**Kick-off: autonomous disinfection spray robot**

Malls, stations and exhibition halls are disinfected by hand at night. Their operators want it done during opening hours too, without extra staff. We will build a self-driving robot that patrols on a stored map, among people, and sprays disinfectant as a fine mist. Plan for 150 a year.

What buyers ask for:

- **Run:** 4 h of patrol and misting on one charge and one filling, at 1.5 L/h or more of water-based disinfectant. Floors must not be left wet. Payload rating: 10 kg.
- **Mist:** released at least 650 mm above the floor, to both sides.
- **Size:** at most 600 x 600 mm and 850 mm high; 75 kg filled. It must turn round in a 700 mm aisle.
- **Driving:** 0.8 m/s on patrol. It starts at 0.5 m/s² on a 1:12 ramp, stands there without power, crosses 8 mm door sills and never drives down a stair.
- **Stop control:** halts wheels and mist, and stands a 150 N blow of the hand. One person must be able to wheel away a stopped or flat robot.
- **Care:** cleaners refill it without tools. Spills, leaks and its own mist must stay out of the electrics.
- **Charging:** on our existing low dock, which has two flat sprung pads, 76 mm apart and 121 mm above the floor. Each pushes with 20 N; together they supply 29.2 V at 15 A.
- **Cost:** 5,000 euros works cost, and 40,000 euros for all tooling.

We assemble in house and have a small machine shop. Regional suppliers offer castings, rubber goods, extrusions, printed, moulded and formed plastics, sheet metal, welding, springs, turned parts and circuit boards.

---

## What the targets mean in newtons and litres

- Ramp start at the 75 kg limit: 61 N of slope, 38 N of acceleration and 15 N of rolling (2 %) make 114 N, or 4.5 N m on each of two 160 mm wheels. Standing takes 2.4 N m a wheel.
- Fog: 1.5 L/h for 4 h is 6 L.
- Worst wheel load: a ridge lifts the body off its castors. At 67.5 kg (57.5 dry, 10 payload) each driven wheel then carries 331 N.

## Choices that set the layout

| Choice | Taken | Rejected |
|---|---|---|
| Fog | Ultrasonic discs and a fan | Heat: boiling 1.5 L/h takes 0.94 kW (2.26 MJ/kg), 3.8 kWh a run |
| Driven wheels | Amidships; the body turns in a 604 mm circle | At the rear: already 770 mm with the axle 100 mm back, too much for the aisle |
| Drive | Hub motors | Gearmotors 60 mm thick on the 80 mm high axle line reach 110 mm; the battery starts at 94.5 |
| Stack | Battery under tank | Side by side: 500 mm across, so above the wheel covers, which lifts the 12.5 kg battery by 109 mm |
| Large covers | Vacuum formed | Injection moulded: I estimate that one shell's mould would take most of the tooling budget |

A 5 mm steel base carries everything. Four slotted posts hold a middle deck for the tank and a top deck for lid and lidar. Tank, liquid and mist unit, about 16 kg, bend the 2 mm middle deck to about 40 MPa over its 350 mm span.

## From tank to plume

A pump lifts liquid into a basin inside the tank's top. Overflow holes keep 34 mm over six discs, rated at 1.8 L/h. A fan blows the fog through a hood and two ducts to cups in the top deck. Two horns in the lid land on foam rings there, so no hose crosses the hinge.

The floats read 8.3 and 1.3 L, and the basin holds about 0.55 L, which leaves 6.4 L to spray.

The horns also stand in the lidar's way. I put them 32 mm behind the middle, where they fall inside the 90 degrees that a 270 degree lidar at the front doesn't see.

## Five wheels on an uneven floor

Two driven wheels and three castors can't all touch a floor if they are rigid. Each motor therefore sits on an aluminium arm, pivoted 160 mm ahead of the axle and 64 mm high. Its spring gives 92 N (3.7 N/mm x 25 mm) at 210 mm from the pivot. That is 121 N at the wheel; with some 42 N of own weight, about 165 N. Travel is 10 mm each way.

The low pivot limits the load shift to 64/160 = 0.4 N per newton of traction.

At the middle the castors alone support the body only 73 mm to each side in forward travel. A 30 x 6 steel bar joins the arms and twists when one wheel rises alone: 11.7 N m per degree x (380/160)² = 66 N m per degree of roll.

Each motor gives 5 N m rated and 12 peak. Its axle stands still in a 6001 and a 6003 bearing, and sees 41 MPa in bending at 331 N.

## Stopping, and moving it when stopped

Spring-applied brakes of 5 N m fall in without power. The stop button opens two contactors in series and the mist supply. A knob at the rear pulls both brakes off by Bowden cables, and its contacts keep the drive dead meanwhile.

The brakes give 125 N on 67.5 kg, or 1.85 m/s²: 97 mm from 0.6 m/s, but 173 mm from 0.8. Floor sensors under the base would see only 140 mm ahead of the front castor, too little at a stair. Two therefore sit in the face, 306 mm up and tilted down by 35 degrees, and look 500 mm ahead of the castor. Above 0.6 m/s the depth camera must also see floor. A stop from 0.8 m/s then asks 0.8² / (2 x 0.5) = 0.64 m/s² before reaction time, a third of full braking, which has to be tested on wet floors.

## A lid that stays where it is put

The lid weighs about 2.2 kg, centred some 240 mm from the hinge: 5.2 N m against 7 N m from two friction hinges. When the latch lets go, a plunger must beat both: 12.2 N m / 0.413 m = 30 N, of its 36 N at full stroke. A pull knob under the base opens the latch without power.

## Wet side, dry side

- The tank's lid plate squeezes a 6 mm foam gasket to 4 mm.
- The hatch under the lid is a funnel round the filler; a drip tray lies under the tank.
- An overflow and a drain lead out through the base by clipped silicone hoses.
- A filtered fan blows into the body, so air leaks outward.
- Power units sit on the rear panel, the computer, mist board and sensor board on the front one. The loom joins them round the right-hand posts. Motor cables leave through the bored axles, with slack for the arms.

## Materials and processes at 150 a year

| Pieces | Material | Process, and what it asks |
|---|---|---|
| Shells, skirts, side panels, lid, band, wheel housings | ABS | Vacuum formed, routed; open shapes. Front and rear shells share a tool, as do the skirts |
| Shell and skirt rails | ABS | Injection moulded; 1 degree draft |
| Lugs, side rails, fascia, horns, cups, hood | PA12 | Powder printed; no tool for curved backs |
| Light bar; face window | Resin; acrylic | Printed; formed |
| Base, decks, panels, brackets, battery tray and strap, lid liner | Steel, aluminium | Laser cut; middle deck, brackets, tray and strap bent; base tapped |
| Tank straps, hinge arms, striker, baffle | Stainless steel | Laser cut, bent where needed |
| Arms, clevises, hinge blocks, lidar bracket | Aluminium 6061 | Milled from bar |
| Drums, motor covers | Aluminium 6061 | Turned; each piece's seats cut in one chucking |
| Axles, spring posts | C45, free-cutting steel | Turned; axle seats ground |
| Posts; twist beam | Aluminium 6063; C45 | Sawn, drilled |
| Tank | HDPE | Rotationally moulded; collar faced for the gasket |
| Mist plate; filler cap | HDPE | Routed; turned |
| Basin, drip tray, hatch | PP | Vacuum formed |
| Charging contacts | Brass | Turned, nickel plated |
| Seals, buffers | Foam, rubber | Cut from sheet |

Bought: motor parts, brakes, bearings, castors, battery, computer, wheel driver, safety relay, sensors, pump, fans, disc module, valves, hinges, latch, hoses and fasteners.

## Building and opening it

1. Build each hub motor, clamp it to its arm and fit the arms to the base.
2. Add spring posts, wheel housings, castors and battery tray.
3. Set the posts and middle deck on the base; fit tray, tank, hoses and mist unit.
4. Hang the panels; add top deck, switch panel, band and hatch.
5. Slide the battery in from the rear, then fit shells, side panels, skirts and lid.

With the rear shell and skirt off, two screws and its plugs free the battery. The mist unit's 240 x 200 plate lifts out through a 256 x 212 opening once hatch, ducts, five plugs and twelve screws are off.

## Check against the brief

| Target | Verdict |
|---|---|
| 4 h on a charge | To be tested: 1,280 Wh / 245 W estimated = 5.2 h when new. At 80 % of its capacity the 50 Ah pack still holds 1,024 Wh, for 4.2 h, where one of 40 Ah would last 3.3 h. Its eight cells, each about 148 x 27 x 130 mm, stand in a row in a case of 190 x 260 x 155. With only 4 % in hand once it has aged, the 245 W must be measured first |
| 4 h on a filling at 1.5 L/h | To be tested: 6.4 L last 4.3 h, or 3.6 h at the full 1.8 L/h, but how much of the fog leaves the horns is unproven |
| Dry floors | To be tested |
| 10 kg payload | Met: the middle deck sees 40 MPa, where DC01 steel bears at least 140; the full signal comes at 8.3 L, the overflow at 11 L |
| Mist at 650 mm or higher, both sides | Met: 739 mm |
| 600 x 600 x 850 mm | Met: 543 long over lidar cover and stop button, 520 wide, 740 high |
| 700 mm aisle | Met: 604 mm |
| 75 kg filled | Met by estimate: 67.5 kg with full payload |
| 0.8 m/s | Met: 95 rpm, of 150 |
| Ramp start and standing | Torque met: 4.5 and 2.4 N m, of 5 each. Grip to be tested on a wet ramp: starting needs a friction of 0.3 |
| 8 mm sills | To be tested; the castors ask 5 to 6 N m a driven wheel, within peak, and a friction of 0.3 to 0.4; the driven wheels' own slow climb over the edge asks about 0.5 |
| Stairs | To be tested on wet floors: the front floor sensors look 500 mm ahead of the castor, and a stop from 0.8 m/s within that asks 0.64 m/s² before reaction time, of 1.85 |
| Stop, 150 N blow | Halt met: one button drops wheels and mist. Blow to be tested: brackets see 145 MPa, of 235, but printed panel and top deck are unproven |
| Wheeled away by one person | To be tested: the brake release frees both wheels, but the effort is unproven |
| Refill without tools | Met: the latch opens by solenoid or pull knob, lid and cap by hand |
| Dry electrics | To be tested, above all the body's leaks |
| Dock | Met: contacts 76 mm apart, 121 mm high; the brakes' 125 N hold against the pads' 40 N, and the skirt connector carries 25 A, for 15 |
| Cost and tooling | Not costed; formed covers, shared tools and printed lugs serve it. Both limits, 5,000 and 40,000 euros, stay open until suppliers' prices are added up, before release |

Weak spots: full braking takes 25 N off each driven wheel and then needs a friction of 0.45, which a wet floor may not give. The lidar is blind astern, where two ultrasonic and two floor sensors have to do. On patrol the controller therefore turns it on the spot instead of backing. It backs only onto the dock, at 0.1 m/s at most, from which full braking takes 3 mm; docking tests may lower that speed.

design.py (build123d, millimetres) builds the pieces and their assembly, and ends with product, the parts list, where each made piece names the folder of its shop programs. Its other words: bodies: what moves as one, the first standing still; joins: how the copies of a body hold; joints: a tree, each at 0 in the pose drawn; stops: copies that meet at the end of a range; couples: gears, screws, belts and cables; followers: pushed along until they touch; rolls: how it runs on the floor; springs: their two ends; cables: drawn only; order: each copy with the way it comes from, and how far; show: about six seconds of the product at work; along: threaded on before the wire is fixed; yearly: how many are made in a year; spec: the ratings, loads, sizes and flows of such a product; drives: what moves each axis; tools: tool points with their payload. Part 1 of 5:

FILE: design.py
"""Autonomous mist disinfection robot. The face looks along -y; the robot's own left is +x."""
import math
from functools import cache

from build123d import *


ADD, CUT, KEEP = Mode.ADD, Mode.SUBTRACT, Mode.INTERSECT
UP, DOWN, FRONT, REAR, LEFT, RIGHT = (0, 0, 1), (0, 0, -1), (0, -1, 0), (0, 1, 0), (1, 0, 0), (-1, 0, 0)
SIDES = (1, -1)
CLEAR = {3: 3.4, 4: 4.5, 5: 5.5, 6: 6.6}
PITCH = {3: 0.5, 4: 0.7, 5: 0.8, 6: 1.0, 8: 1.25, 12: 1.75}
PILOT = {2.9: 2.3, 3.5: 2.7}
CLINCH_D, STANDOFF_D = {3: 4.2, 4: 5.4}, {3: 4.2, 4: 7.1}  # holes for self-clinching nuts and standoffs
DRILL_POINT, TIGHT = 140, 0.03
FLOAT_D = 6.5  # holes for the flanged M4 screws of bonded lugs, which may lie 1.2 off their place


def pairs(x, y):
    return [(s * x, y) for s in SIDES]


def corners(x, y, about=(0, 0)):
    return [(about[0] + s * x, about[1] + t * y) for t in (-1, 1) for s in SIDES]


def both_ends(spots):
    return [*spots, *((-x, -y) for x, y in spots)]


# ---------------------------------------------------------------- sizes: the skin
# Height and half width of the body; in plan it is a superellipse, a little longer than wide.
PROFILE = [(39, 170), (47, 198), (59, 220), (77, 235), (112, 246), (167, 253.5), (270, 258.5), (400, 260), (520, 257),
           (580, 251.5), (623, 245), (640, 238), (660, 221), (675, 189), (685, 135), (690, 68), (691, 0)]
ZONES = {"foot": (0, 6, 16), "flank": (1, 11, 18), "waist": (4, 12, 20), "brow": (8, 12, 15), "crown": (10, 16, 16)}  # first and last row, step of the loft
FULLNESS, LONGER = 3.2, 10
WALL, BOND, LAP = 3, 0.2, 8
PLUMP = 0.1  # what a formed wall may gain
LINING = WALL + BOND
SKIRT_Z, SIDE_Z, SHELL_Z, BAND_Z, LID_Z = (54, 165), 78, (168, 623.5), (624, 637), 640
SEAM_Y, SEAM_GAP = 116, 2.5
BAND_ROUND = 4
LIP, LIP_DRAFT, LIP_ROUND = (644, 235.6), 5, 10  # height and half width at which the lid's edge turns down
SIDE_PLUG, SIDE_PLUG_D = (255.6, 200), 6
WINDOW, WINDOW_Z, REVEAL = (346, 162, 74), 460.5, 0.4
SCREEN, SCREEN_Z, SCREEN_Y = (250, 144), 462, -240
SCREEN_SCREWS = corners(139, 45)
FASCIA_W, FASCIA_Z, FASCIA_R = 292, 560, 50
BROW_W, BROW_Z, BROW_Y, GRIP_Y = 246, 616, -230.5, -233.5
POD, POD_Y, EYE_Z, FASCIA_BACK = (164, 37, 17), -265.5, 584.5, -246
BUTTON_X, BUTTON_Y, CAMERA_X, MICROPHONE = -104, -251, (-52, 104), (-42, 595)
CAMERA_BACK, CAMERA_SCREWS = (-250, -240), pairs(10, 0)
DEPTH_AT, DEPTH_TILT, DEPTH_BODY, DEPTH_SCREWS = (0, -264, 578), 30, (54, 12, 24), pairs(33, 0)
SONAR_Z, SONAR_D, BEZEL_D, SONAR_LONG = 121, 16, 25, 14
SONARS = [(-111, -246.5), (-38, -254), (38, -254), (111, -246.5)]
FRONT_EYE, REAR_EYE = (34, -257, 306, 15, 35), (34, -254, 505, 15, 45)  # floor sensors: place, toe-out and tilt
SEAT_D, SEAT_BORE, SEAT_BACK_D, EYE_POD = 22, SONAR_D + 0.3, 20.6, (25, 27)
SIGHT, SIGHT_Z, SIGHT_Y = (120, 64, 14), 302, -251  # the front floor sensors' opening in the shell, and the floor of its recess
CASTOR_NOTCH = [(-90, 40), (-90, 52), (-58, 52, 40), (0, 86, 52), (58, 52, 40), (90, 52), (90, 40)]
TOWER_Y, TOWER_W, TOWER_TOP, LIDAR_Z = -228, 60, 711, 671
LIDAR_BASE, LIDAR_SCREWS, TOWER_SCREWS = (50, 50, 6), [(0, -18), (0, 18)], corners(23.5, 15)
TOWER_POCKET, TOWER_ROOM, TOWER_FLOOR, TOWER_CABLE = (50.6, 50.6, 6.2), (34, 48, 8), 5, 14
COVER_W, COVER_FACE, COVER_PEGS = 64, [(-270, 613), (-272, 650), (-261, 706)], pairs(12, 645)
LID_FRONT_NOTCH, LID_REAR_NOTCH = (76, -177, 22), (198, 182)
# A horn's sections: height, inner and outer face from its axis, half length.
HORN_X, HORN_Y, HORN_FOOT = 174, 32, (26, 50, 3.2)
HORN_ROWS = [(676, -13, 13, 25), (684, -9, 15, 24), (698, 1.5, 20, 22), (712, 12, 27, 20), (726, 21, 35.5, 18.5), (737, 27, 43, 18)]
HORN_TOP, HORN_LIP, HORN_WALL, MIST_BORE = 739.5, 67, 1.8, 20
HORN_SCREWS = [(0, -19.5), (0, 19.5)]
BAR_W, BAR_Y, BAR_Z = 176, (188, 208), (672, 680)
SWITCH_PANEL, SWITCH_PANEL_Z, SWITCH_Z, SWITCH_Y, SWITCH_PITCH, SWITCH_D = (210, 160, 20), 510, 555, 248, 66, 22
RESET_Z, RELEASE_Z, RELEASE_PULL, DOCK_X, PANEL_GAP = REAR_EYE[2], 462, 12, 72, 1.5
HANGER_X, HANGER_Y, HANGER_W, HANGER_FOOT, HANGER_Z = 104, 232, 28, (16, 34), (465, 570)
VENT, VENT_ROWS, VENT_MAT, VENT_MAT_T = (150, 6), [300 + 14 * k for k in range(7)], (176, 116, 6), 8
FLOOR_SEAL, SEAM_STRIP, SEAM_STRIP_Z = (10, 8), (20, 2), (121, 620)

# ---------------------------------------------------------------- sizes: the chassis
BASE_Z, BASE_T, BASE = 88, 5, [(230, 87, 350), (200, 217, 130), (72, 240, 250)]  # a quarter of its outline, 7 inside the skin
FLOOR = BASE_Z + BASE_T
HOUSING, HOUSING_X, HOUSING_H, HOUSING_T, HOUSING_DRAFT = (120, 172, 16), 164, 107, 2, 3
HOUSING_FLANGE, HOUSING_RELIEF, HOUSING_SCREWS, HOUSING_LEADS = (129, 204), (17, 90.5), corners(25, 96, (-20, 0)), (-10, 12)
POST_X, POST_Y, POST_W = 185, 135, 20
POSTS = corners(POST_X, POST_Y)
SHEET = 2
MID_Z, MID_FLANGE, MID_SCREW_Z = 258, 55, (277, 301)
TOP_Z, TOP_T, TOP = 622, 3, (456, 458, 135)
DECK = TOP_Z + TOP_T
PANEL_Z, PANEL_SCREWS = (268, 590), [*pairs(POST_X, 325), *pairs(POST_X, 575)]
PLUG_ROWS, PLUG_THREAD, PLUG_L = {"discs": 540, "fan": 566, "pump": 540, "valve": 566, "level": 540}, 16, 48
REST_D, REST_L, PANEL_REST_Z = 4, 24, 450  # pins across the posts, on which middle deck and panels rest
BRACKETS, BRACKET_Y, BRACKET_W, BRACKET_T, BRACKET_SCREW_Z = pairs(140, 0), -217, 32, 3, 158
BRACKET_FOOT = [(15.5, -9), (15.5, 9)]
LUG, SIDE_LUG, SIDE_RAIL, SKIRT_EARS = (178, -178), [(214, -55), (214, 55)], [(192, -101), (192, 101)], pairs(75, -200)
RAIL_X, RAIL_T, SHELL_RAIL_Z, SKIRT_RAIL_Z, DRAFT = 165, 2.5, (146, 188), (96, 142), 1
EAR_Y, EAR_Z, EAR_W = -236, (109, 122), 18
EAR_SCREWS = [(x, z) for x, _ in SKIRT_EARS for z in EAR_Z]
EAR_LINE = [(43, BRACKET_T / 2), (BRACKET_T / 2, BRACKET_T / 2), (BRACKET_T / 2, EAR_Z[1] - FLOOR + 7)]
LUG_HOLES = both_ends(pairs(*LUG))
UPPER_FIXINGS, LOWER_FIXINGS = [*LUG_HOLES, *both_ends(SIDE_LUG)], [*both_ends(SKIRT_EARS), *both_ends(SIDE_RAIL)]
BAND_SCREWS, ACCESS_D = corners(145, 150), 10
HATCH, HATCH_T, HATCH_OPENING, HATCH_SCREWS = (272, 252), 2, (256, 212, 18), corners(110, 118)
HATCH_Z = BAND_Z[1] + PLUMP
FUNNEL, FUNNEL_H, FUNNEL_DRAFT, FUNNEL_PORT, SLEEVE_L = (246, 202, 13), 22, 8, 56, 19
FUNNEL_FLOOR = HATCH_Z + HATCH_T - FUNNEL_H
LOOM_X, LOOM_Y, LOOM_Z, LOOM_PITCH, DROP = -203, 156, 530, 6, (-109, 330)
CASTORS, CASTOR_D, CASTOR_TRAIL, CASTOR_HOLES = [(0, -200), *pairs(150, 166)], 65, 22, corners(21, 21)
BATTERY, BATTERY_Y, TRAY_T = (190, 260, 155), 0, 1.5
PAD, PAD_T, PAD_GAP = (200, 16, 3), 5, 3.5
BATTERY_SCREWS, KEEPER_W, KEEPER_T, KEEPER_SLOT = corners(12, 155), 66, 3, (52, 9, 0.5)
TONGUE_Z, TONGUE_PLAY, TONGUE_TIP, TONGUE_ANGLE = 22, 0.6, 11, 25
CONNECTOR, FRONT_CONNECTOR, REAR_CONNECTOR, CONNECTOR_SCREWS = (40, 20, 30), (-68, -162), (112, 166), pairs(24, 0)
FAN_W, FAN_H, FAN_BORE, FAN_HOLES, COOLING_FAN = 60, 25, 56, corners(25, 25), (68, -162)
FILTER_T = 4

# Wheels and suspension
TRACK, WHEEL_D, TYRE_W = 380, 160, 45
AXLE_Z = WHEEL_D / 2
DRUM_D, DRUM_BORE, DRUM_MOUTH, DRUM_FLOOR = 132, 116, -TYRE_W / 2, 18.5
MAGNET_Z, STACK_Z, STATOR_D, AIR_GAP, SLOTS, POLES = (-10, 14), (-9, 13), 104, 0.5, 27, 30
COVER_T, COVER_FACE_Z, COVER_BOSS_Z, BOSS_D, BOSS_FLATS, BOSS_FLAT_Z = 3, -19, -35, 46, 42, -27
ENCODER, ENCODER_GAP, ENCODER_SEAT_H = (58, 48, 2), 0.6, 1.5
BRAKE_D, BRAKE_Z, DISC_D, DISC_Z = 96, (-47, -27), 80, (-33, -29)
BRAKE_SCREWS = [(34 * math.cos(math.radians(a)), 34 * math.sin(math.radians(a))) for a in (150, 210)]
LEVER_ANGLE, LEVER_PIVOT, LEVER_L, LEVER_SWING, LEVER_Z, LEVER_T, LEVER_LUG = 135, 55, 23, 30, -42.4, 3, (30, 38)
COVER_SCREWS = [(62 * math.cos(math.radians(a)), 62 * math.sin(math.radians(a))) for a in range(30, 360, 60)]
OUTER_BEARING, INNER_BEARING, SEAL = (12, 28, 8), (17, 35, 10), (17, 30, 5)  # 6001, 6003, DIN 3760
AXLE_END, AXLE_SHANK, AXLE_FLAT, AXLE_BORE, STATOR_SEAT, COLLAR = -79, 16.95, 7, 10, 18, (22, -2)
HUB_END, CIRCLIP_T, GROOVE = 15, 1.2, (17, 1.3)  # DIN 471 18 x 1.2
KEY_Z, KEY_W, KEY_L, KEY_DEEP = 7, 6, 14, 3.5  # DIN 6885 A 6 x 6 x 14
CABLE_SLOT_Z, CABLE_SLOT, END_FLOAT = -11, (14, 7), 0.2
SLIP = 0.01  # what the axle's seats are ground under the bores of the 6001 and the 6003
# The pivot is low and far ahead: a newton of traction shifts the wheel's load of 165 N by 0.4 N.
ARM_X, ARM_W, ARM_L, PIVOT_Z, ARM_R, ARM_SWING = 128, 30, 160, 64, 11, 3.7
ARM_RAMP, ARM_KNEE, ARM_BACK = (92, 124), (104, 133), 190
BUSH_D, PIVOT_D, TAIL_L, TAIL_T, TAIL_TOP, TAIL_SLOT = 12, 10, 210, 10, 57, (19, 11)
CLAMP, CLAMP_T, CLAMP_GAP, CLAMP_SCREWS = (30, 48), 8, 0.3, corners(8, 16)
CLEVIS_W, CLEVIS_GAP, CLEVIS_L, CLEVIS_BRIDGE, CLEVIS_SCREWS = 50, 32.4, 30, 6, corners(20.6, 7)
BEAM_W, BEAM_T, BEAM_Y, BEAM_SCREWS = 30, 6, 35, corners(8, 9)
SPRING_D, SPRING_WIRE, SPRING_FITTED, SPRING_FREE, SPRING_COILS = 30, 3, 70, 95, 11
SPRING_Y, SPRING_Z = TAIL_L - ARM_L, PIVOT_Z + TAIL_TOP
BUFFER_D, BUFFER_T, BUMP_Z, STEM_D = 18, 4, 135, 10

# Mist unit
DRIP, DRIP_H, DRIP_T, DRIP_DRAFT = (324, 268, 12), 25, 2.5, 8
DRIP_SCREWS, DRAIN = [*pairs(150, -122), (150, 122)], (-149, 121)
TANK, TANK_H, TANK_WALL, TANK_EDGE, TANK_MOUTH = (310, 250, 34), 207, 4, 10, (204, 164, 25)
TANK_COLLAR, COLLAR_H, COLLAR_EDGE, COLLAR_ROOT, COLLAR_STOCK = (244, 200, 16), 12, 6, 3, 1
TANK_Z = MID_Z + SHEET + DRIP_T + PLUMP
TANK_TOP = TANK_Z + TANK_H
SHOULDER = TANK_TOP - COLLAR_H
TANK_SCREWS = [*corners(112, 55), *pairs(112, 0), *corners(55, 90), *both_ends([(0, 90)])]
TANK_SEAL_T, TANK_SEAL_GAP = 6, 4
OUTLET, OUTLET_D, COCK, COCK_D, COCK_AXIS, COCK_BORE = (-122, 85), 16, (-106, 213), 12, -16, 6
SPILL_Y, SPILL_Z, SPILL_D, SPILL_BORE, SPILL_REACH, SPILL_DROP, SPILL_HOLE = 40, 428, 24, 16, 36, 36, (155, 119)  # spills at 11 litres
DRAIN_HOSE, TRAY_HOSE, SPILL_HOSE = (9, 13, 30), (7, 10, 30), (20, 25, 60)  # bore, outside and bend radius
BARB, BARB_L, CLIP_BACK, CLIP_BITE = 0.5, 4, 6, 0.3
STRAP_Y, STRAP_W, STRAP_SCREW_Z = 111, 18, 295
PLATE, PLATE_T, PILOT_DEEP, GASKET_T, GASKET_GAP = (240, 200, 14), 12, 10, 2, 1.4
PLATE_Z = TANK_TOP + TANK_SEAL_GAP
PLATE_TOP = PLATE_Z + PLATE_T
BASIN, BASIN_H, BASIN_T, BASIN_DRAFT, BASIN_FLANGE = (100, 140, 14), 88, 2, 4, (132, 160)
BASIN_SCREWS, OVERFLOW_Z, OVERFLOW_Y, OVERFLOW_D = corners(60, 35), 56, (-20, 20), 8
BASIN_FLOOR = PLATE_Z - BASIN_H
DISCS, DISCS_Y, VALVE = (56, 76, 28), 20, (0, -44)
DISC_SCREWS = [(0, DISCS_Y - 25), (0, DISCS_Y + 25)]
MIST_FAN, BAFFLE_Y, BAFFLE_T, BAFFLE_SCREWS = (0, -51), -19, 1, pairs(34, 0)
FLANGE_T, SPACER_D = 4, 8
HOOD, HOOD_H, HOOD_WALL, HOOD_FLANGE, HOOD_SCREWS = (44, 68, 6), 55, 2.5, (78, 79, 6), corners(31, 31)
FILLER, FILLER_BORE, FILLER_FLANGE, FILLER_SCREWS = (-84, -28), 36.2, (46, 92, 12), [(0, -38), (0, 38)]
INTAKE_D, INTAKE_WALL, INTAKE_Z = 48, 2, 641
RISER, RISER_D, RISER_R, RISER_RISE, PUMP_Z = (86, -35), 10, 22, 28, 276
LEVEL_SWITCH, FLOATS, GLANDS = (82, 55), (93, 189), [(-43, -38), (80, -68), (82, 6)]  # the floats read 8.3 and 1.3 litres
GLAND_D, GLAND_LEAD = 20, 6  # discs, pump and valve have rubber-sheathed leads, which the glands grip
Y_RISE, DUCT_SLOPE, DUCT_D, DUCT_BORE, DUCT_R, DUCT_START, SPIGOT = 28, 15, 31, 25, 40, 30, 18
CUP_Z, CUP_D, CUP_SCREWS, CUP_SEAL_T, FOAM_GAP = 610, 32, [(0, -25), (0, 25)], 6, 4.2

# Lid
LINER_Z, LINER_T, LINER = 643, 2, (440, 456, 135)
LINER_TOP = LINER_Z + LINER_T
LID_GASKET, FOAM_T = ((416, 308, 90), (0, 14)), 8
RIB_Y, RIB_SCREWS = 100, corners(141, 100)
HINGE_Y, HINGE_Z, LID_OPEN = 242, 648, 80
HINGE_X, HINGE_W, HINGE_D, HINGE_SHAFT = 75, 26, 12, (8, 6)
HINGE_ARM_X, HINGE_ARM_T, HINGE_ARM_SCREWS = 92, 6, (24, 87, 150)
STOP_R, STOP_ANGLE, STOP_D = 14, 68, 5
STOP_PIN = (-STOP_R * math.cos(math.radians(STOP_ANGLE)), STOP_R * math.sin(math.radians(STOP_ANGLE)))
BLOCK_TOP, BLOCK_FOOT, BLOCK_SCREWS, HINGE_COVER_Y = 667, 6, pairs(7, 200), 221
LATCH_Y, LATCH_Z, LATCH_THROW, LATCH_PLAY, LATCH_CASE = -170, 616, 9, 1, (-9, 70, 13, 582)  # its case: from x, to x, half width and foot
HOOK_Z, HOOK_REACH, HOOK_T, HOOK_PIN, HOOK_SWING = 589, 16.5, 6, 5, 19
LATCH_SCREWS, STRIKER_SCREWS, STRIKER_BAR, STRIKER_WINDOW = [(20, -9), (60, 9)], [(-12, 0), (-22, 0)], 5, (13, 12, 1)
OPENER, OPENER_D, OPENER_STROKE = (-50, -171), 12, (-1, 10)
REED, REED_HOLE = (80, -135), (80, -160)

# Electronics. Places on a panel: across it as one faces it, and the height.
BOARD, BOARD_T, BOARD_HOLES, BOARD_LIFT = (130, 90, 3), 1.6, [*corners(60, 40), (0, -20), (0, 20)], 8
SENSOR_BOARD, MIST_BOARD, POWER_BOARD = (-80, 468), (80, 468), (0, 468)
COMPUTER, COMPUTER_CASE, COMPUTER_HOLES = (80, 340), (140, 110, 52), corners(76, 40)
IMU, IMU_CASE, IMU_HOLES = (-40, 340), (38, 38, 16), pairs(25, 0)
DRIVER, DRIVER_CASE, DRIVER_HOLES = (85, 345), (128, 97, 31), corners(70, 30)
CONTACTORS, CONTACTOR_CASE, CONTACTOR_HOLES, CONTACTOR_STUDS = [(-50, 372), (-50, 308)], (42, 48, 44), pairs(28, 0), pairs(11, 0)
REGULATOR, REGULATOR_CASE, REGULATOR_HOLES = (-125, 470), (74, 74, 32), pairs(43, 0)
SAFETY_RELAY, SAFETY_CASE, SAFETY_HOLES = (115, 462), (45, 84, 60), pairs(29, 0)
FUSE, FUSE_CASE, FUSE_HOLES = (-130, 340), (24, 70, 28), pairs(19, 0)
POWER_SOCKETS = {"supply": (-42, -36), "safety": (-14, -36), "stop": (8, -36), "mist": (-42, 36), "computer": (0, 36), "lidar": (18, 36), "sensors": (36, 36)}
MIST_SOCKETS = {"supply": (-42, 36), "discs": (-20, 36), "fan": (0, 36), "pump": (12, 36), "valve": (24, 36), "level": (36, 36), "lid": (48, 36), "bus": (30, -36)}
SENSOR_SOCKETS = {"supply": (46, 36), "latch": (30, 36), "light": (16, 36), "fan": (-14, 36), "tail": (-38, 36),
                  "front skirt": (-38, -36), "rear skirt": (-10, -36), "face": (16, -36), "bus": (48, -36)}


# ---------------------------------------------------------------- modelling helpers
def frame(origin, axis=UP, x_dir=None):
    return Plane(origin, x_dir=x_dir, z_dir=axis).location


def brick(x0, x1, y0, y1, z0, z1):
    return Solid.make_box(x1 - x0, y1 - y0, z1 - z0, Plane((x0, y0, z0)))


def block(x0, x1, y0, y1, z0, z1, mode=ADD):
    add(brick(x0, x1, y0, y1, z0, z1), mode=mode)


def rod(d, start, way, length, mode=ADD):
    add(Solid.make_cylinder(d / 2, length, Plane(start, z_dir=way)), mode=mode)


def rods(d, spots, z0, z1, mode=ADD):
    add([Solid.make_cylinder(d / 2, z1 - z0, Plane((x, y, z0))) for x, y in spots], mode=mode)


def holes(d, spots, z0=-1, z1=40):
    rods(d, spots, z0, z1, CUT)


def moved(spots, by):
    return [(x + by[0], y + by[1]) for x, y in spots]


def tap_drill_depth(d, depth):
    return depth + math.ceil(3 * PITCH[d])


def tapped(d, start, way, depth):
    """A blind thread, with its tap drill three pitches deeper."""
    core, deep = (d - PITCH[d]) / 2, tap_drill_depth(d, depth)
    tip = deep + core / math.tan(math.radians(DRILL_POINT / 2))
    add(frame(start, way) * turned([(0, 0), (d / 2, 0), (d / 2, depth), (core, depth), (core, deep), (0, tip)]), mode=CUT)


def outline(points):
    """A face through corners (x, y), rounded where a corner is (x, y, radius)."""
    ends, edges = [], []
    for before, here, after in zip([points[-1], *points], points, [*points[1:], points[0]]):
        corner = Vector(here[:2])
        if len(here) < 3 or not here[2]:
            ends.append((corner, corner))
            continue
        u, v = (Vector(before[:2]) - corner).normalized(), (Vector(after[:2]) - corner).normalized()
        half = math.acos(u.dot(v)) / 2
        leg = here[2] / math.tan(half)
        ends.append((corner + u * leg, corner + v * leg))
        edges.append(Edge.make_three_point_arc(ends[-1][0], corner + (u + v).normalized() * here[2] * (1 / math.sin(half) - 1), ends[-1][1]))
    edges += [Edge.make_line(a[1], b[0]) for a, b in zip(ends, [*ends[1:], ends[0]]) if (a[1] - b[0]).length > 1e-6]
    face = Face(Wire.combine(edges)[0])
    return face if face.normal_at().Z > 0 else -face


def rectangle(size, at=(0, 0), grow=0):
    """Corners of a width and a height, with their radius."""
    w, h, r = size[0] / 2 + grow, size[1] / 2 + grow, size[2] + grow
    return [(at[0] + s * w, at[1] + t * h, r) for s, t in ((1, 1), (-1, 1), (-1, -1), (1, -1))]


def rounded(size, at=(0, 0), grow=0):
    return outline(rectangle(size, at, grow))


def slot(length, width, at=(0, 0), upright=False):
    return rounded((width, length, width / 2) if upright else (length, width, width / 2), at)


def along_z(face, z0, z1):
    return Solid.extrude(Pos(0, 0, z0) * face, (0, 0, z1 - z0))


def along_y(face, y0, y1):
    """The face's x and y stand for x and z."""
    return Solid.extrude(Plane.XZ.offset(-y0) * face, (0, y1 - y0, 0))


def along_x(face, x0, x1):
    """The face's x and y stand for y and z."""
    return Solid.extrude(Plane.YZ.offset(x0) * face, (x1 - x0, 0, 0))


def turned(points):
    """A solid of revolution about z from (radius, z) corners."""
    return Solid.revolve(Plane.XZ * outline(points), 360, Axis.Z)


def folded(line, t, width):
    """Sheet of thickness t along a middle line in x and z, with bends of inner radius t."""
    ways = [(Vector(b) - Vector(a)).normalized() for a, b in zip(line, line[1:])]
    normals = [Vector(-w.Y, w.X) for w in ways]
    shifts = [normals[0], *((a + b) / (1 + a.dot(b)) for a, b in zip(normals, normals[1:])), normals[-1]]
    turns = [0, *(math.copysign(1, a.cross(b).Z) for a, b in zip(ways, ways[1:])), 0]
    faces = [[(p[0] + s * n.X * t / 2, p[1] + s * n.Y * t / 2, abs(k) * (1.5 - s * k / 2) * t) for p, n, k in zip(line, shifts, turns)] for s in SIDES]
    return along_y(outline(faces[0] + faces[1][::-1]), -width / 2, width / 2)


def hexagon(across, z0, z1, mode=ADD):
    r = across / math.sqrt(3)
    add(along_z(outline([(r * math.cos(k * math.pi / 3), r * math.sin(k * math.pi / 3)) for k in range(6)]), z0, z1), mode=mode)


def tube(outside, bore, z0, z1):
    with BuildPart() as part:
        rods(outside, [(0, 0)], z0, z1)
        holes(bore, [(0, 0)], z0, z1)
    return part.part


def flatted(d, across, z0, z1):
    return Solid.make_cylinder(d / 2, z1 - z0, Plane((0, 0, z0))) & brick(-d, d, -across / 2, across / 2, z0, z1)


@cache
def meridian():
    """The body's side line, carried on over the crown so that it is level there."""
    return Edge.make_spline([(half, z, 0) for z, half in PROFILE] + [(-half, z, 0) for z, half in PROFILE[-2:-5:-1]])


def ring(half, z, inset, count=40):
    """The body's plan at one height, set in along its normal."""
    a, b, points = half, half + LONGER * min(1, half / 238) ** 4, []
    for k in range(count):
        c, s = math.sin(2 * math.pi * k / count), math.cos(2 * math.pi * k / count)
        r = (abs(c) ** FULLNESS + abs(s) ** FULLNESS) ** (-1 / FULLNESS)
        normal = Vector(math.copysign(abs(c) ** (FULLNESS - 1), c) / a, math.copysign(abs(s) ** (FULLNESS - 1), s) / b).normalized()
        points.append(Vector(a * r * c, b * r * s, z) - normal * inset)
    return Wire([Edge.make_spline(points, periodic=True, parameters=list(range(count + 1)))])


@cache
def skin(zone, depth=0):
    """All that lies deeper than depth under the body's outer surface, in one zone of its height."""
    line, (first, last, step), rings = meridian(), ZONES[zone], []
    start, end = (line.param_at_point((half, z, 0)) for z, half in (PROFILE[first], PROFILE[last]))
    count = round((end - start) * line.length / step)
    for u in (start + (end - start) * k / count for k in range(count + 1)):
        point, way = line @ u, line % u
        if point.X > 1:
            rings.append(ring(point.X, point.Y + depth * way.X, depth * way.Y))
    return Solid.make_loft(rings)


def layer(zone, outer, inner, region):
    """What a region holds of the layer between two depths."""
    with BuildPart() as part:
        add(region)
        add(skin(zone, outer), mode=KEEP)
        add(skin(zone, inner), mode=CUT)
    return part.part


def backing(zone, depth, region):
    """What a region holds of all that lies under a depth."""
    with BuildPart() as part:
        add(region)
        add(skin(zone, depth), mode=KEEP)
    return part.part


def insert_holes(spots, z, way):
    """Seats of M4 heat-set inserts."""
    for x, y in spots:
        rod(5, (x, y, z), way, 10, CUT)


def turned_out(x, y, z, toe):
    """A left and a right place, each turned outward."""
    return [Pos(s * x, y, z) * Rot(0, 0, s * toe) for s in SIDES]


def aimed(x, y, z, toe, tilt):
    """Two such places that look forward at the floor."""
    return [place * Rot(90 + tilt, 0, 0) for place in turned_out(x, y, z, toe)]


def sensor_seat(place, room):
    """A boss within the room, bored for a 16 mm sensor that goes in from behind."""
    back = Plane((0, 0, -SONAR_LONG))
    add(place * Solid.make_cylinder(SEAT_D / 2, 2 * SONAR_LONG, back) & room)
    add(place * Solid.make_cylinder(SEAT_BORE / 2, 3 * SONAR_LONG, back), mode=CUT)


def sensor_bore(place):
    """For a 16 mm sensor whose face lies at the place, with room behind for its flange."""
    add(place * turned([(0, 5), (SEAT_BORE / 2, 5), (SEAT_BORE / 2, -SONAR_LONG), (SEAT_BACK_D / 2, -SONAR_LONG), (SEAT_BACK_D / 2, -45), (0, -45)]), mode=CUT)


# ---------------------------------------------------------------- the skin
def window_face(grow=0):
    return rounded(WINDOW, (0, WINDOW_Z), grow)


def fascia_face(grow=0, top=SHELL_Z[1] + 12):
    w, r = FASCIA_W / 2 + grow, FASCIA_R + grow
    return outline([(-w, top), (-w, FASCIA_Z - grow, r), (w, FASCIA_Z - grow, r), (w, top)])


def switch_face(grow=0):
    return rounded(SWITCH_PANEL, (0, SWITCH_PANEL_Z), grow)


def sight_face(grow=0):
    return rounded(SIGHT, (0, SIGHT_Z), grow)


def shell_blank():
    return layer("waist", 0, WALL, brick(-280, 280, -290, -SEAM_Y, *SHELL_Z))


def make_front_shell():
    with BuildPart() as part:
        add(shell_blank())
        add([along_y(window_face(), -290, -200), along_y(fascia_face(), -290, -200), along_y(sight_face(), -290, -200)], mode=CUT)
    return part.part


def make_rear_shell():
    """Drawn face forward like the front shell, whose tool it shares."""
    # Switch opening and vents
    with BuildPart() as part:
        add(shell_blank())
        add(along_y(switch_face(), -290, -200), mode=CUT)
        add([along_y(slot(*VENT, (0, z)), -290, -200) for z in VENT_ROWS], mode=CUT)
    return part.part


def make_side_panel():
    with BuildPart() as part:
        add(layer("flank", 0, WALL, brick(150, 280, SEAM_GAP - SEAM_Y, SEAM_Y - SEAM_GAP, SIDE_Z, SHELL_Z[1])))
        rod(SIDE_PLUG_D, (280, 0, SIDE_PLUG[1]), RIGHT, 40, CUT)
    return part.part


def skirt_blank(foot):
    with BuildPart() as part:
        add(layer("foot", 0, WALL, brick(-280, 280, -290, -SEAM_Y, foot, SKIRT_Z[1])))
        for x, _ in SONARS:
            rod(BEZEL_D + 2 * REVEAL, (x, -290, SONAR_Z), REAR, 70, CUT)
    return part.part


def make_skirt():
    with BuildPart() as part:
        add(skirt_blank(SKIRT_Z[0]))
        add(along_y(outline(CASTOR_NOTCH), -290, -150), mode=CUT)
    return part.part


def make_rear_skirt():
    """Drawn face forward like the front skirt, whose tool it shares."""
    # Trimmed level with the side panels, over the rear castors and the drain cock
    return skirt_blank(SIDE_Z)


@cache
def band_body(depth, z0):
    with BuildPart() as part:
        add(backing("brow", depth, brick(-280, 280, -280, 280, z0, BAND_Z[1] - depth)))
        fillet(part.faces().sort_by(Axis.Z)[-1].edges(), BAND_ROUND - depth + 2)
    return part.part


def band_notch():
    w, t, y = BROW_W / 2 + 0.5, COVER_W / 2 + 1, TOWER_Y + TOWER_W / 2 + 2
    return outline([(-w, -275), (w, -275), (w, BROW_Y + 0.5, 3.5), (t, BROW_Y + 0.5, 3), (t, y, 4), (-t, y, 4), (-t, BROW_Y + 0.5, 3), (-w, BROW_Y + 0.5, 3.5)])


def band_openings():
    return [*(rounded((HINGE_W + 3, 42, 3.5), at) for at in pairs(HINGE_X, 211.5)), rounded((34, 30, 5), (0, LATCH_Y - 1)), rounded(HATCH_OPENING)]


BAND_HOLES = [(CUP_D + 2, pairs(HORN_X, HORN_Y)), (ACCESS_D, [*UPPER_FIXINGS, OPENER, (0, sum(BAR_Y) / 2)])]


def make_rim_band():
    # Under the lid: the hatch's opening, and access to the shells' upper screws
    with BuildPart() as part:
        add(band_body(0, BAND_Z[0]))
        add(band_body(WALL, BAND_Z[0] - 4), mode=CUT)
        add([along_z(face, 600, 650) for face in (band_notch(), *band_openings())], mode=CUT)
        for d, spots in (*BAND_HOLES, (CLEAR[4] + 0.5, [*BAND_SCREWS, *HATCH_SCREWS])):
            holes(d, spots, 630, 650)
    return part.part


def notch(width, y, r=6):
    """A notch from the rim to y, at the front or at the rear."""
    out = math.copysign(275, y)
    return outline([(-width / 2, out), (-width / 2, y, r), (width / 2, y, r), (width / 2, out)])


def horn_openings():
    return [rounded(HORN_FOOT, (s * HORN_X, HORN_Y), 0.6) for s in SIDES]


def lid_body(depth, z0):
    """The crown, turned down at its edge into a short lip."""
    (z, half), lean = LIP, math.tan(math.radians(LIP_DRAFT))
    with BuildPart() as part:
        add(backing("crown", depth, Solid.make_loft([ring(half, height, depth + (height - z) * lean) for height in (z0, 700)])))
        fillet([edge for edge in part.edges() if edge.is_closed and abs(edge.center().Z - z) < 2], LIP_ROUND - depth)
    return part.part


def make_lid():
    with BuildPart() as part:
        add(lid_body(0, LID_Z))
        add(lid_body(WALL, LID_Z - 10), mode=CUT)
        add([along_z(face, 630, 700) for face in (notch(*LID_FRONT_NOTCH), notch(*LID_REAR_NOTCH), *horn_openings())], mode=CUT)
    return part.part


def make_face_window():
    with BuildPart() as part:
        add(layer("waist", 0, WALL, along_y(window_face(-REVEAL), -290, -200)))
    return part.part


def make_display_bezel():
    """Bonded behind the shell: a ledge for the window, and a well that carries the display."""
    with BuildPart() as part:
        add(layer("waist", LINING, LINING + 3, along_y(window_face(LAP), -290, -200)))
        add(backing("waist", LINING + 1.5, along_y(rounded((*SCREEN, 2), (0, SCREEN_Z), 3), -290, SCREEN_Y)))
        for x, z in moved(SCREEN_SCREWS, (0, SCREEN_Z)):
            add(backing("waist", LINING + 1, Solid.make_cylinder(5, 40, Plane((x, SCREEN_Y + 6, z), z_dir=FRONT))))
            rod(PILOT[2.9], (x, SCREEN_Y + 6, z), FRONT, 9, CUT)
        add(along_y(rounded((*SCREEN, 2), (0, SCREEN_Z)), -290, -200), mode=CUT)
    return part.part


DEPTH_FRAME = frame(DEPTH_AT, (0, math.cos(math.radians(DEPTH_TILT)), math.sin(math.radians(DEPTH_TILT))), LEFT)


def make_fascia():
    with BuildPart() as part:
        add(backing("brow", 0, along_y(fascia_face(-REVEAL, SHELL_Z[1]), -290, -200) + brick(-BROW_W / 2, BROW_W / 2, -290, -200, 600, BAND_Z[1])))
        add(backing("brow", LINING, along_y(fascia_face(LAP, TOP_Z - 1), -290, -200)))
        add(skin("brow", 7), mode=CUT)
        add(backing("brow", 5, brick(1 - BROW_W / 2, BROW_W / 2 - 1, -290, BROW_Y, BROW_Z - WALL, BAND_Z[1])))
        add(backing("brow", 4, brick(-122, 122, -290, FASCIA_BACK, EYE_Z - 19, EYE_Z + 19)))
        # Finger recess under the lid's edge on each side of the lidar, and a notch that passes the lidar's cover
        for s in SIDES:
            add(along_y(outline([(s * 35, BROW_Z), (s * 115, BROW_Z, 3), (s * 119.5, 640), (s * 35, 640)]), -290, GRIP_Y), mode=CUT)
        block(-COVER_W / 2 - 0.6, COVER_W / 2 + 0.6, -290, -200, COVER_FACE[0][1] - 0.6, 650, CUT)
        # Raised pod
        with BuildPart() as pod:
            add(along_y(rounded(POD, (0, EYE_Z)), POD_Y, FASCIA_BACK - 4))
            fillet(pod.faces().sort_by(Axis.Y)[0].edges(), 2.5)
        # Depth camera, tilted at the floor
        w, h, long = DEPTH_BODY
        add(DEPTH_FRAME * brick(-39, 39, -h / 2 - 3, h / 2 + 3, 12, long))
        add(DEPTH_FRAME * brick(-42, 42, -h / 2 - 2, h / 2 + 2, long, long + 20), mode=CUT)
        add(DEPTH_FRAME * brick(-w / 2 - REVEAL, w / 2 + REVEAL, -h / 2 - REVEAL, h / 2 + REVEAL, -15, long), mode=CUT)
        add([DEPTH_FRAME * Solid.make_cylinder(PILOT[2.9] / 2, 9, Plane((x, y, long - 9))) for x, y in DEPTH_SCREWS], mode=CUT)
        add(along_y(rounded((60, 21, 2), (0, EYE_Z)), -290, POD_Y + 11), mode=CUT)
        # Wake button, cameras and microphone
        add(frame((BUTTON_X, BUTTON_Y, EYE_Z), FRONT) * turned([(0, -9), (11.2, -9), (11.2, 0), (13.5, 0), (15.5, 12), (0, 12)]), mode=CUT)
        for x, back, mouth in zip(CAMERA_X, CAMERA_BACK, (7.5, 15.5)):
            add(along_y(rounded((28, 20, 3), (x, EYE_Z)), back - 7, back))
            block(x - 14, x + 14, back, back + 30, EYE_Z - 11, EYE_Z + 11, CUT)
            add(frame((x, back, EYE_Z), FRONT) * turned([(0, 0), (5.2, 0), (5.2, 12), (mouth - 2, 12.5), (mouth, 21), (0, 21)]), mode=CUT)
            for dx, _ in CAMERA_SCREWS:
                rod(PILOT[2.9], (x + dx, back, EYE_Z), FRONT, 7, CUT)
        rod(2.5, (MICROPHONE[0], -280, MICROPHONE[1]), REAR, 24, CUT)
    return part.part


def make_sensor_holder():
    """Bonded behind the front shell. Its recess keeps the floor sensors within the skin, and their beams pass over its ledge."""
    with BuildPart() as part:
        add(backing("waist", 0, along_y(sight_face(-REVEAL), -290, SIGHT_Y + 3)))
        add(layer("waist", LINING, LINING + 3, along_y(sight_face(LAP), -290, -200)))
        add(along_y(sight_face(-REVEAL - 3), -290, SIGHT_Y), mode=CUT)
        for place in aimed(*FRONT_EYE):
            add(place * Solid.make_cylinder(EYE_POD[0] / 2, EYE_POD[1], Plane((0, 0, -EYE_POD[1]))))
            sensor_bore(place)
    return part.part


HANGER_SCREWS = [spot for z in HANGER_Z for spot in pairs(HANGER_X, z)]
DOCK_SEATS = [frame((s * DOCK_X, -SWITCH_Y, RESET_Z), FRONT, LEFT) for s in SIDES]


def make_switch_panel():
    """Hangs from the top deck on two brackets, so that the rear shell carries no wire."""
    # At the rear: stop button, main switch and speaker over reset button, floor sensors and dock receivers, and the brake release under them
    with BuildPart() as part:
        add(backing("waist", 0, along_y(switch_face(-PANEL_GAP), -290, 3 - SWITCH_Y)))
        add(layer("waist", WALL + 1, WALL + 4, along_y(switch_face(LAP), -290, -200)))
        for x, z in HANGER_SCREWS:
            add(backing("waist", WALL + 2, Solid.make_cylinder(5, 40, Plane((x, -HANGER_Y, z), z_dir=FRONT))))
            rod(PILOT[3.5], (x, -HANGER_Y, z), FRONT, 11, CUT)
        add(along_y(switch_face(-PANEL_GAP - 3), -290, -SWITCH_Y), mode=CUT)
        for x, z in ((0, SWITCH_Z), (-SWITCH_PITCH, SWITCH_Z), (0, RESET_Z), (0, RELEASE_Z)):
            rod(SWITCH_D + 0.4, (x, -260, z), REAR, 20, CUT)
        for k in range(-3, 4):
            add(along_y(slot(2 * math.sqrt(19**2 - (5 * k) ** 2), 2.4, (SWITCH_PITCH, SWITCH_Z + 5 * k)), -260, -240), mode=CUT)
        for place in DOCK_SEATS:
            sensor_seat(place, brick(-100, 100, 1 - SWITCH_Y, -200, 400, 600))
        # Pods hold the floor sensors before the panel's face, so that their beams pass high over its ledge
        for place in aimed(*REAR_EYE):
            add(place * Solid.make_cylinder(EYE_POD[0] / 2, EYE_POD[1], Plane((0, 0, -EYE_POD[1]))))
            sensor_bore(place)
    return part.part


def make_lidar_cover():
    back = TOWER_Y - TOWER_W / 2 - BOND
    with BuildPart() as part:
        with BuildSketch(Plane.YZ):
            with BuildLine():
                ThreePointArc(*COVER_FACE)
                Polyline(COVER_FACE[2], (back, COVER_FACE[2][1]), (back, COVER_FACE[0][1]), COVER_FACE[0])
            make_face()
        extrude(amount=COVER_W / 2, both=True)
        fillet(part.edges().filter_by(GeomType.CIRCLE), 1.5)
        for x, z in COVER_PEGS:
            rod(3.6, (x, back, z), REAR, 4)
    return part.part


def make_horn():
    """Heights as in the robot; x points outward from the horn's axis."""
    def section(z, x0, x1, half, inset=0):
        return Pos(0, 0, z) * rounded((x1 - x0, 2 * half, HORN_FOOT[2]), ((x0 + x1) / 2, 0), -inset)

    root, (neck, inner, outer, half) = HORN_ROWS[0], HORN_ROWS[-1]
    with BuildPart() as part:
        add(along_z(rounded(HORN_FOOT), LINER_TOP, root[0]))
        rods(DUCT_BORE, [(0, 0)], LINER_Z, LINER_TOP)
        loft([section(*row) for row in HORN_ROWS])
        # Flat tip, drawn out into a lip that catches drops
        tip = outline([(inner, -half, 3.2), (outer + 3, -half, 30), (HORN_LIP, -8, 9), (HORN_LIP, 8, 9), (outer + 3, half, 30), (inner, half, 3.2)])
        add(along_z(tip, neck, HORN_TOP))
        loft([section(neck - 4, inner + 1, outer - 3, half - 2), section(neck, inner + 1, HORN_LIP - 6, half - 7)])
        loft([section(*row, HORN_WALL) for row in HORN_ROWS], mode=CUT)
        add(along_z(rounded(HORN_FOOT, grow=-HORN_WALL), LINER_TOP + 14, root[0]), mode=CUT)
        holes(MIST_BORE, [(0, 0)], LINER_Z, LINER_TOP + 15)
        add([along_z(rounded((11, 13, 3), ((inner + outer) / 2, s * 8.5)), neck - 1, HORN_TOP) for s in SIDES], mode=CUT)
        holes(PILOT[2.9], HORN_SCREWS, LINER_TOP, LINER_TOP + 10)
    return part.part


def make_hinge_cover():
    # Under the light bar
    y0, z = BAR_Y[0], BAR_Z[0]
    with BuildPart() as part:
        add(along_x(outline([(y0, 638), (y0, z), (255, z, 22), (255, 638), (252.5, 638), (252.5, z - 2.5, 19.5), (y0 + 2.5, z - 2.5), (y0 + 2.5, 638)]), -BAR_W / 2, BAR_W / 2))
        rods(11, pairs(HINGE_X, HINGE_COVER_Y), BLOCK_TOP, z - 1)
        holes(CLEAR[3], pairs(HINGE_X, HINGE_COVER_Y), 660, 680)
        holes(6, [(0, sum(BAR_Y) / 2)], 660, 680)
    return part.part


def make_light_bar():
    with BuildPart() as part:
        add(along_z(rounded((BAR_W, BAR_Y[1] - BAR_Y[0], 7), (0, sum(BAR_Y) / 2)), *BAR_Z))
        fillet(part.faces().sort_by(Axis.Z)[-1].edges(), 4)
        add(along_z(rounded((BAR_W - 8, 12, 3), (0, sum(BAR_Y) / 2)), BAR_Z[0], BAR_Z[0] + 5), mode=CUT)
    return part.part


# ---------------------------------------------------------------- what holds the skin
# Lugs, rails and ribs are screwed to a jig that has the holes of deck, base or liner, and are bonded to the skin there.
def shell_lug(side):
    x, y = side * LUG[0], LUG[1]
    with BuildPart() as part:
        add(backing("brow", LINING, brick(x - 13, x + 13, -290, y + 9, TOP_Z - 34, TOP_Z)))
        add(along_x(outline([(y - 20, 580), (y - 20, TOP_Z - 34), (y - 4, TOP_Z - 14), (y + 10, TOP_Z - 14), (y + 10, 580)]), -250, 250), mode=CUT)
        insert_holes([(x, y)], TOP_Z, DOWN)
    return part.part


def make_shell_lug_left():
    return shell_lug(1)


def make_shell_lug_right():
    return shell_lug(-1)


def drafted(x0, x1, z0, z1, y0, y1):
    """A block along y, its sides drawn in by the draft from y0 to y1."""
    lean = abs(y1 - y0) * math.tan(math.radians(DRAFT))
    return along_z(outline([(x0, y0), (x1, y0), (x1 - lean, y1), (x0 + lean, y1)]), z0, z1) & along_x(outline([(y0, z0), (y0, z1), (y1, z1 - lean), (y1, z0 + lean)]), x0, x1)


def boss(d, start, way, length):
    """Its diameter at the start grows by the draft on its way."""
    return Solid.make_cone(d / 2, d / 2 + length * math.tan(math.radians(DRAFT)), length, Plane(start, z_dir=way))


def make_shell_rail():
    """Along the shell's lower edge; the skirt laps over its dark lip."""
    seat = BRACKET_Y - BRACKET_T / 2
    with BuildPart() as part:
        add(layer("foot", LINING, LINING + RAIL_T, drafted(-RAIL_X, RAIL_X, *SHELL_RAIL_Z, -270, -150)))
        for x, _ in BRACKETS:
            add(backing("foot", LINING + 1, boss(14, (x, seat, BRACKET_SCREW_Z), FRONT, 45)))
            add(boss(9, (x, seat - RAIL_T, BRACKET_SCREW_Z), FRONT, 45), mode=CUT)
            rod(CLEAR[4] + 0.5, (x, seat, BRACKET_SCREW_Z), FRONT, 10, CUT)
    return part.part

def make_skirt_rail():
    """Bonded behind the skirt; its four bezels stand through it."""
    r = SONAR_D / 2 + 0.15
    with BuildPart() as part:
        add(layer("foot", LINING, LINING + RAIL_T, drafted(-RAIL_X, RAIL_X, *SKIRT_RAIL_Z, -270, -150)))
        for x, z in EAR_SCREWS:
            add(backing("foot", LINING + 1, boss(7, (x, EAR_Y, z), FRONT, 30)))
            add(backing("foot", LINING + 0.6, Solid.make_cone(PILOT[3.5] / 2 + 0.05, PILOT[3.5] / 2 - 0.25, 30, Plane((x, EAR_Y, z), z_dir=FRONT))), mode=CUT)
        for x, y in SONARS:
            add(backing("foot", LINING + 1, boss(SONAR_D + 5.5, (x, y + SONAR_LONG, SONAR_Z), FRONT, 30)))
            add(layer("foot", -0.6, LINING + 0.1, boss(BEZEL_D - 0.6, (x, y - 15, SONAR_Z), REAR, 30)))
            add(frame((x, y, SONAR_Z), FRONT) * turned([(0, -SONAR_LONG), (r + 0.15, -SONAR_LONG), (r, 0), (r + 2, 2), (r + 2.3, 20), (0, 20)]), mode=CUT)
    return part.part


def make_skirt_bracket():
    """x points inward from the rail's bosses."""
    with BuildPart() as part:
        add(folded(EAR_LINE, BRACKET_T, EAR_W))
        holes(CLINCH_D[4], [(SKIRT_EARS[0][1] - EAR_Y, 0)])
        for z in EAR_Z:
            rod(4, (-5, 0, z - FLOOR), LEFT, 10, CUT)
    return part.part


HANGER_LINE = [(HANGER_FOOT[1] + 9, -BRACKET_T / 2), (BRACKET_T / 2, -BRACKET_T / 2), (BRACKET_T / 2, HANGER_Z[0] - TOP_Z - 8)]


def make_switch_bracket():
    """x points inward from the switch panel's bosses, and z = 0 is the underside of the top deck."""
    with BuildPart() as part:
        add(folded(HANGER_LINE, BRACKET_T, HANGER_W))
        holes(CLINCH_D[4], [(x, 0) for x in HANGER_FOOT], -5, 1)
        for z in HANGER_Z:
            rod(4, (-5, 0, z - TOP_Z), LEFT, 10, CUT)
    return part.part


def make_side_lug():
    x = SIDE_LUG[0][0]
    with BuildPart() as part:
        add(layer("brow", LINING, LINING + 4, brick(200, 290, -66, 66, TOP_Z - 30, TOP_Z)))
        for _, y in SIDE_LUG:
            add(backing("brow", LINING + 2, brick(x - 9, 290, y - 9, y + 9, TOP_Z - 14, TOP_Z)))
        insert_holes(SIDE_LUG, TOP_Z, DOWN)
    return part.part


def make_side_rail():
    x = SIDE_RAIL[0][0]
    with BuildPart() as part:
        add(layer("foot", LINING, LINING + 4, brick(200, 290, -111, 111, FLOOR, FLOOR + 26)))
        for _, y in SIDE_RAIL:
            add(backing("foot", LINING + 2, brick(x - 9, 290, y - 9, y + 9, FLOOR, FLOOR + 13)))
        insert_holes(SIDE_RAIL, FLOOR, UP)
    return part.part


def make_lid_rib():
    x = RIB_SCREWS[0][0]
    with BuildPart() as part:
        add(backing("crown", LINING, brick(-x - 9, x + 9, -RIB_Y - 6, -RIB_Y + 6, LINER_TOP, 700)))
        add(along_y(outline([(9 - x, 630), (9 - x, 672, 14), (x - 9, 672, 14), (x - 9, 630)]), -150, -50), mode=CUT)
        insert_holes(RIB_SCREWS[:2], LINER_TOP, UP)
    return part.part


def make_notch_collar():
    """Closes and stiffens the lid round the lidar, and props it on the liner."""
    width, y, r = LID_FRONT_NOTCH
    with BuildPart() as part:
        add(backing("crown", LINING, along_z(notch(width + 2 * WALL, y + WALL, r + WALL), LINER_TOP, 700) & brick(-60, 60, TOWER_Y + 4, 0, 0, 700)))
        add(layer("crown", LINING, LINING + 2.5, along_z(notch(width + 44, y + 22, r + 22), LINER_TOP, 700) & brick(-70, 70, TOWER_Y - 6, 0, 0, 700)))
        add(along_z(notch(width, y, r), 630, 700), mode=CUT)
    return part.part


def floor_seal(region):
    """Foam tape on the skin, which the edge of the base squeezes from 10 to 7."""
    return layer("foot", LINING, LINING + FLOOR_SEAL[0], region & brick(-290, 290, -290, 290, FLOOR - FLOOR_SEAL[1], FLOOR))


def make_skirt_seal():
    return floor_seal(brick(-280, 280, -280, -SEAM_Y, 0, 200))


def make_side_seal():
    return floor_seal(brick(150, 280, SEAM_GAP - SEAM_Y, SEAM_Y - SEAM_GAP, 0, 200))


def seam_strip(side):
    """On a shell's edges: it laps behind the side panel, and behind the skirt where the rail ends."""
    # Two lengths of strip are drawn as one
    half, (x0, x1), z = SEAM_STRIP[0] / 2, sorted((side * (RAIL_X + 2), side * 280)), (SKIRT_Z[1] + SHELL_Z[0]) / 2
    return layer("flank", LINING, LINING + SEAM_STRIP[1], brick(x0, x1, -SEAM_Y - half, half - SEAM_Y, *SEAM_STRIP_Z) + brick(x0, x1, -280, -SEAM_Y, z - half, z + half))


def make_seam_strip_left():
    return seam_strip(1)


def make_seam_strip_right():
    return seam_strip(-1)


def make_vent_mat():
    """Catches fog behind the vents, and is the resistance that keeps the body under the cooling fan's pressure."""
    return layer("waist", LINING, LINING + VENT_MAT_T, along_y(rounded(VENT_MAT, (0, sum(VENT_ROWS) / len(VENT_ROWS))), -290, -200))


def make_shell_bracket():
    """x points inward from the upright."""
    with BuildPart() as part:
        add(folded(BRACKET_LINE, BRACKET_T, BRACKET_W))
        holes(CLEAR[4] + 0.5, BRACKET_FOOT)
        rod(CLINCH_D[4], (-5, 0, BRACKET_SCREW_Z - FLOOR), LEFT, 10, CUT)
    return part.part


# ---------------------------------------------------------------- chassis
BRACKET_LINE = [(23, BRACKET_T / 2), (0, BRACKET_T / 2), (0, BRACKET_SCREW_Z - FLOOR + 10)]
BRACKET_PLACES = [Rot(0, 0, a) * Pos(x, BRACKET_Y, FLOOR) * Rot(0, 0, 90) for a in (0, 180) for x, _ in BRACKETS]
BRACKET_SCREWS = both_ends([(x + y, BRACKET_Y + back) for x, _ in BRACKETS for back, y in BRACKET_FOOT])
CASTOR_SCREWS = [spot for castor in CASTORS for spot in moved(CASTOR_HOLES, castor)]
CLEVIS_HOLES = [spot for s in SIDES for spot in moved(CLEVIS_SCREWS, (s * ARM_X, -ARM_L))]
CONNECTOR_HOLES = [*moved(CONNECTOR_SCREWS, FRONT_CONNECTOR), *moved([(y, x) for x, y in CONNECTOR_SCREWS], REAR_CONNECTOR)]
DRAIN_HOLE, MOTOR_HOLES, RELEASE_HOLE, GROMMET_D = (-160, 114), pairs(110, 114), (172, -160), 14
HOUSINGS = [Rot(0, 0, a) * Pos(HOUSING_X, 0, FLOOR + HOUSING_H) * Rot(180, 0, 0) for a in (0, 180)]
BEAM_ACCESS_D = 11


def in_plan(places, spots):
    return [tuple((place * Pos(spot)).position)[:2] for place in places for spot in spots]


HOUSING_HOLES, HOUSING_GROMMETS = in_plan(HOUSINGS, HOUSING_SCREWS), in_plan(HOUSINGS, [HOUSING_LEADS])
BASE_GROMMETS, DECK_GROMMETS = [DRAIN_HOLE, *MOTOR_HOLES], [(0, TOWER_Y), (0, sum(BAR_Y) / 2), REED_HOLE]
BASE_TAPS = {COCK_D: [COCK], 6: [RELEASE_HOLE], 5: [*CASTOR_SCREWS, *moved(BATTERY_SCREWS, (0, BATTERY_Y))],
             4: [*BRACKET_SCREWS, *moved(FAN_HOLES, COOLING_FAN), *HOUSING_HOLES], 3: CONNECTOR_HOLES}


def make_base_plate():
    half = [*BASE, *((-x, y, r) for x, y, r in BASE[::-1])]
    well = [(240, -86), (157, -86, 3), (157, -70, 3), (109, -70, 4), (109, -14, 3), (86, -14, 5), (86, 34, 5), (140, 34, 3), (140, 54, 4), (157, 54, 3), (157, 86, 5), (240, 86)]
    with BuildPart() as part:
        add(along_z(outline([*half, *((-x, -y, r) for x, y, r in half)]), 0, BASE_T))
        add([along_z(outline([(s * x, *rest) for x, *rest in well]), 0, BASE_T) for s in SIDES], mode=CUT)
        holes(CLEAR[5], [*POSTS, *CLEVIS_HOLES])
        holes(CLEAR[6], pairs(ARM_X, SPRING_Y))
        holes(FLOAT_D, LOWER_FIXINGS)
        holes(GROMMET_D, BASE_GROMMETS)
        holes(SPILL_D, [SPILL_HOLE])
        holes(BEAM_ACCESS_D, BEAM_ACCESS)
        holes(FAN_BORE - 4, [COOLING_FAN])
        for d, spots in BASE_TAPS.items():
            holes(d, spots)
    return part.part


def housing_body(grow, reach):
    return pan(HOUSING, HOUSING_H, HOUSING_DRAFT, HOUSING_T, grow, reach)


def housing_reliefs():
    """The flange's outer corners give way to the side rail."""
    x, y = HOUSING_RELIEF
    return [rounded((70, 30, 3.5), (x + 35, s * (y + 15))) for s in SIDES]
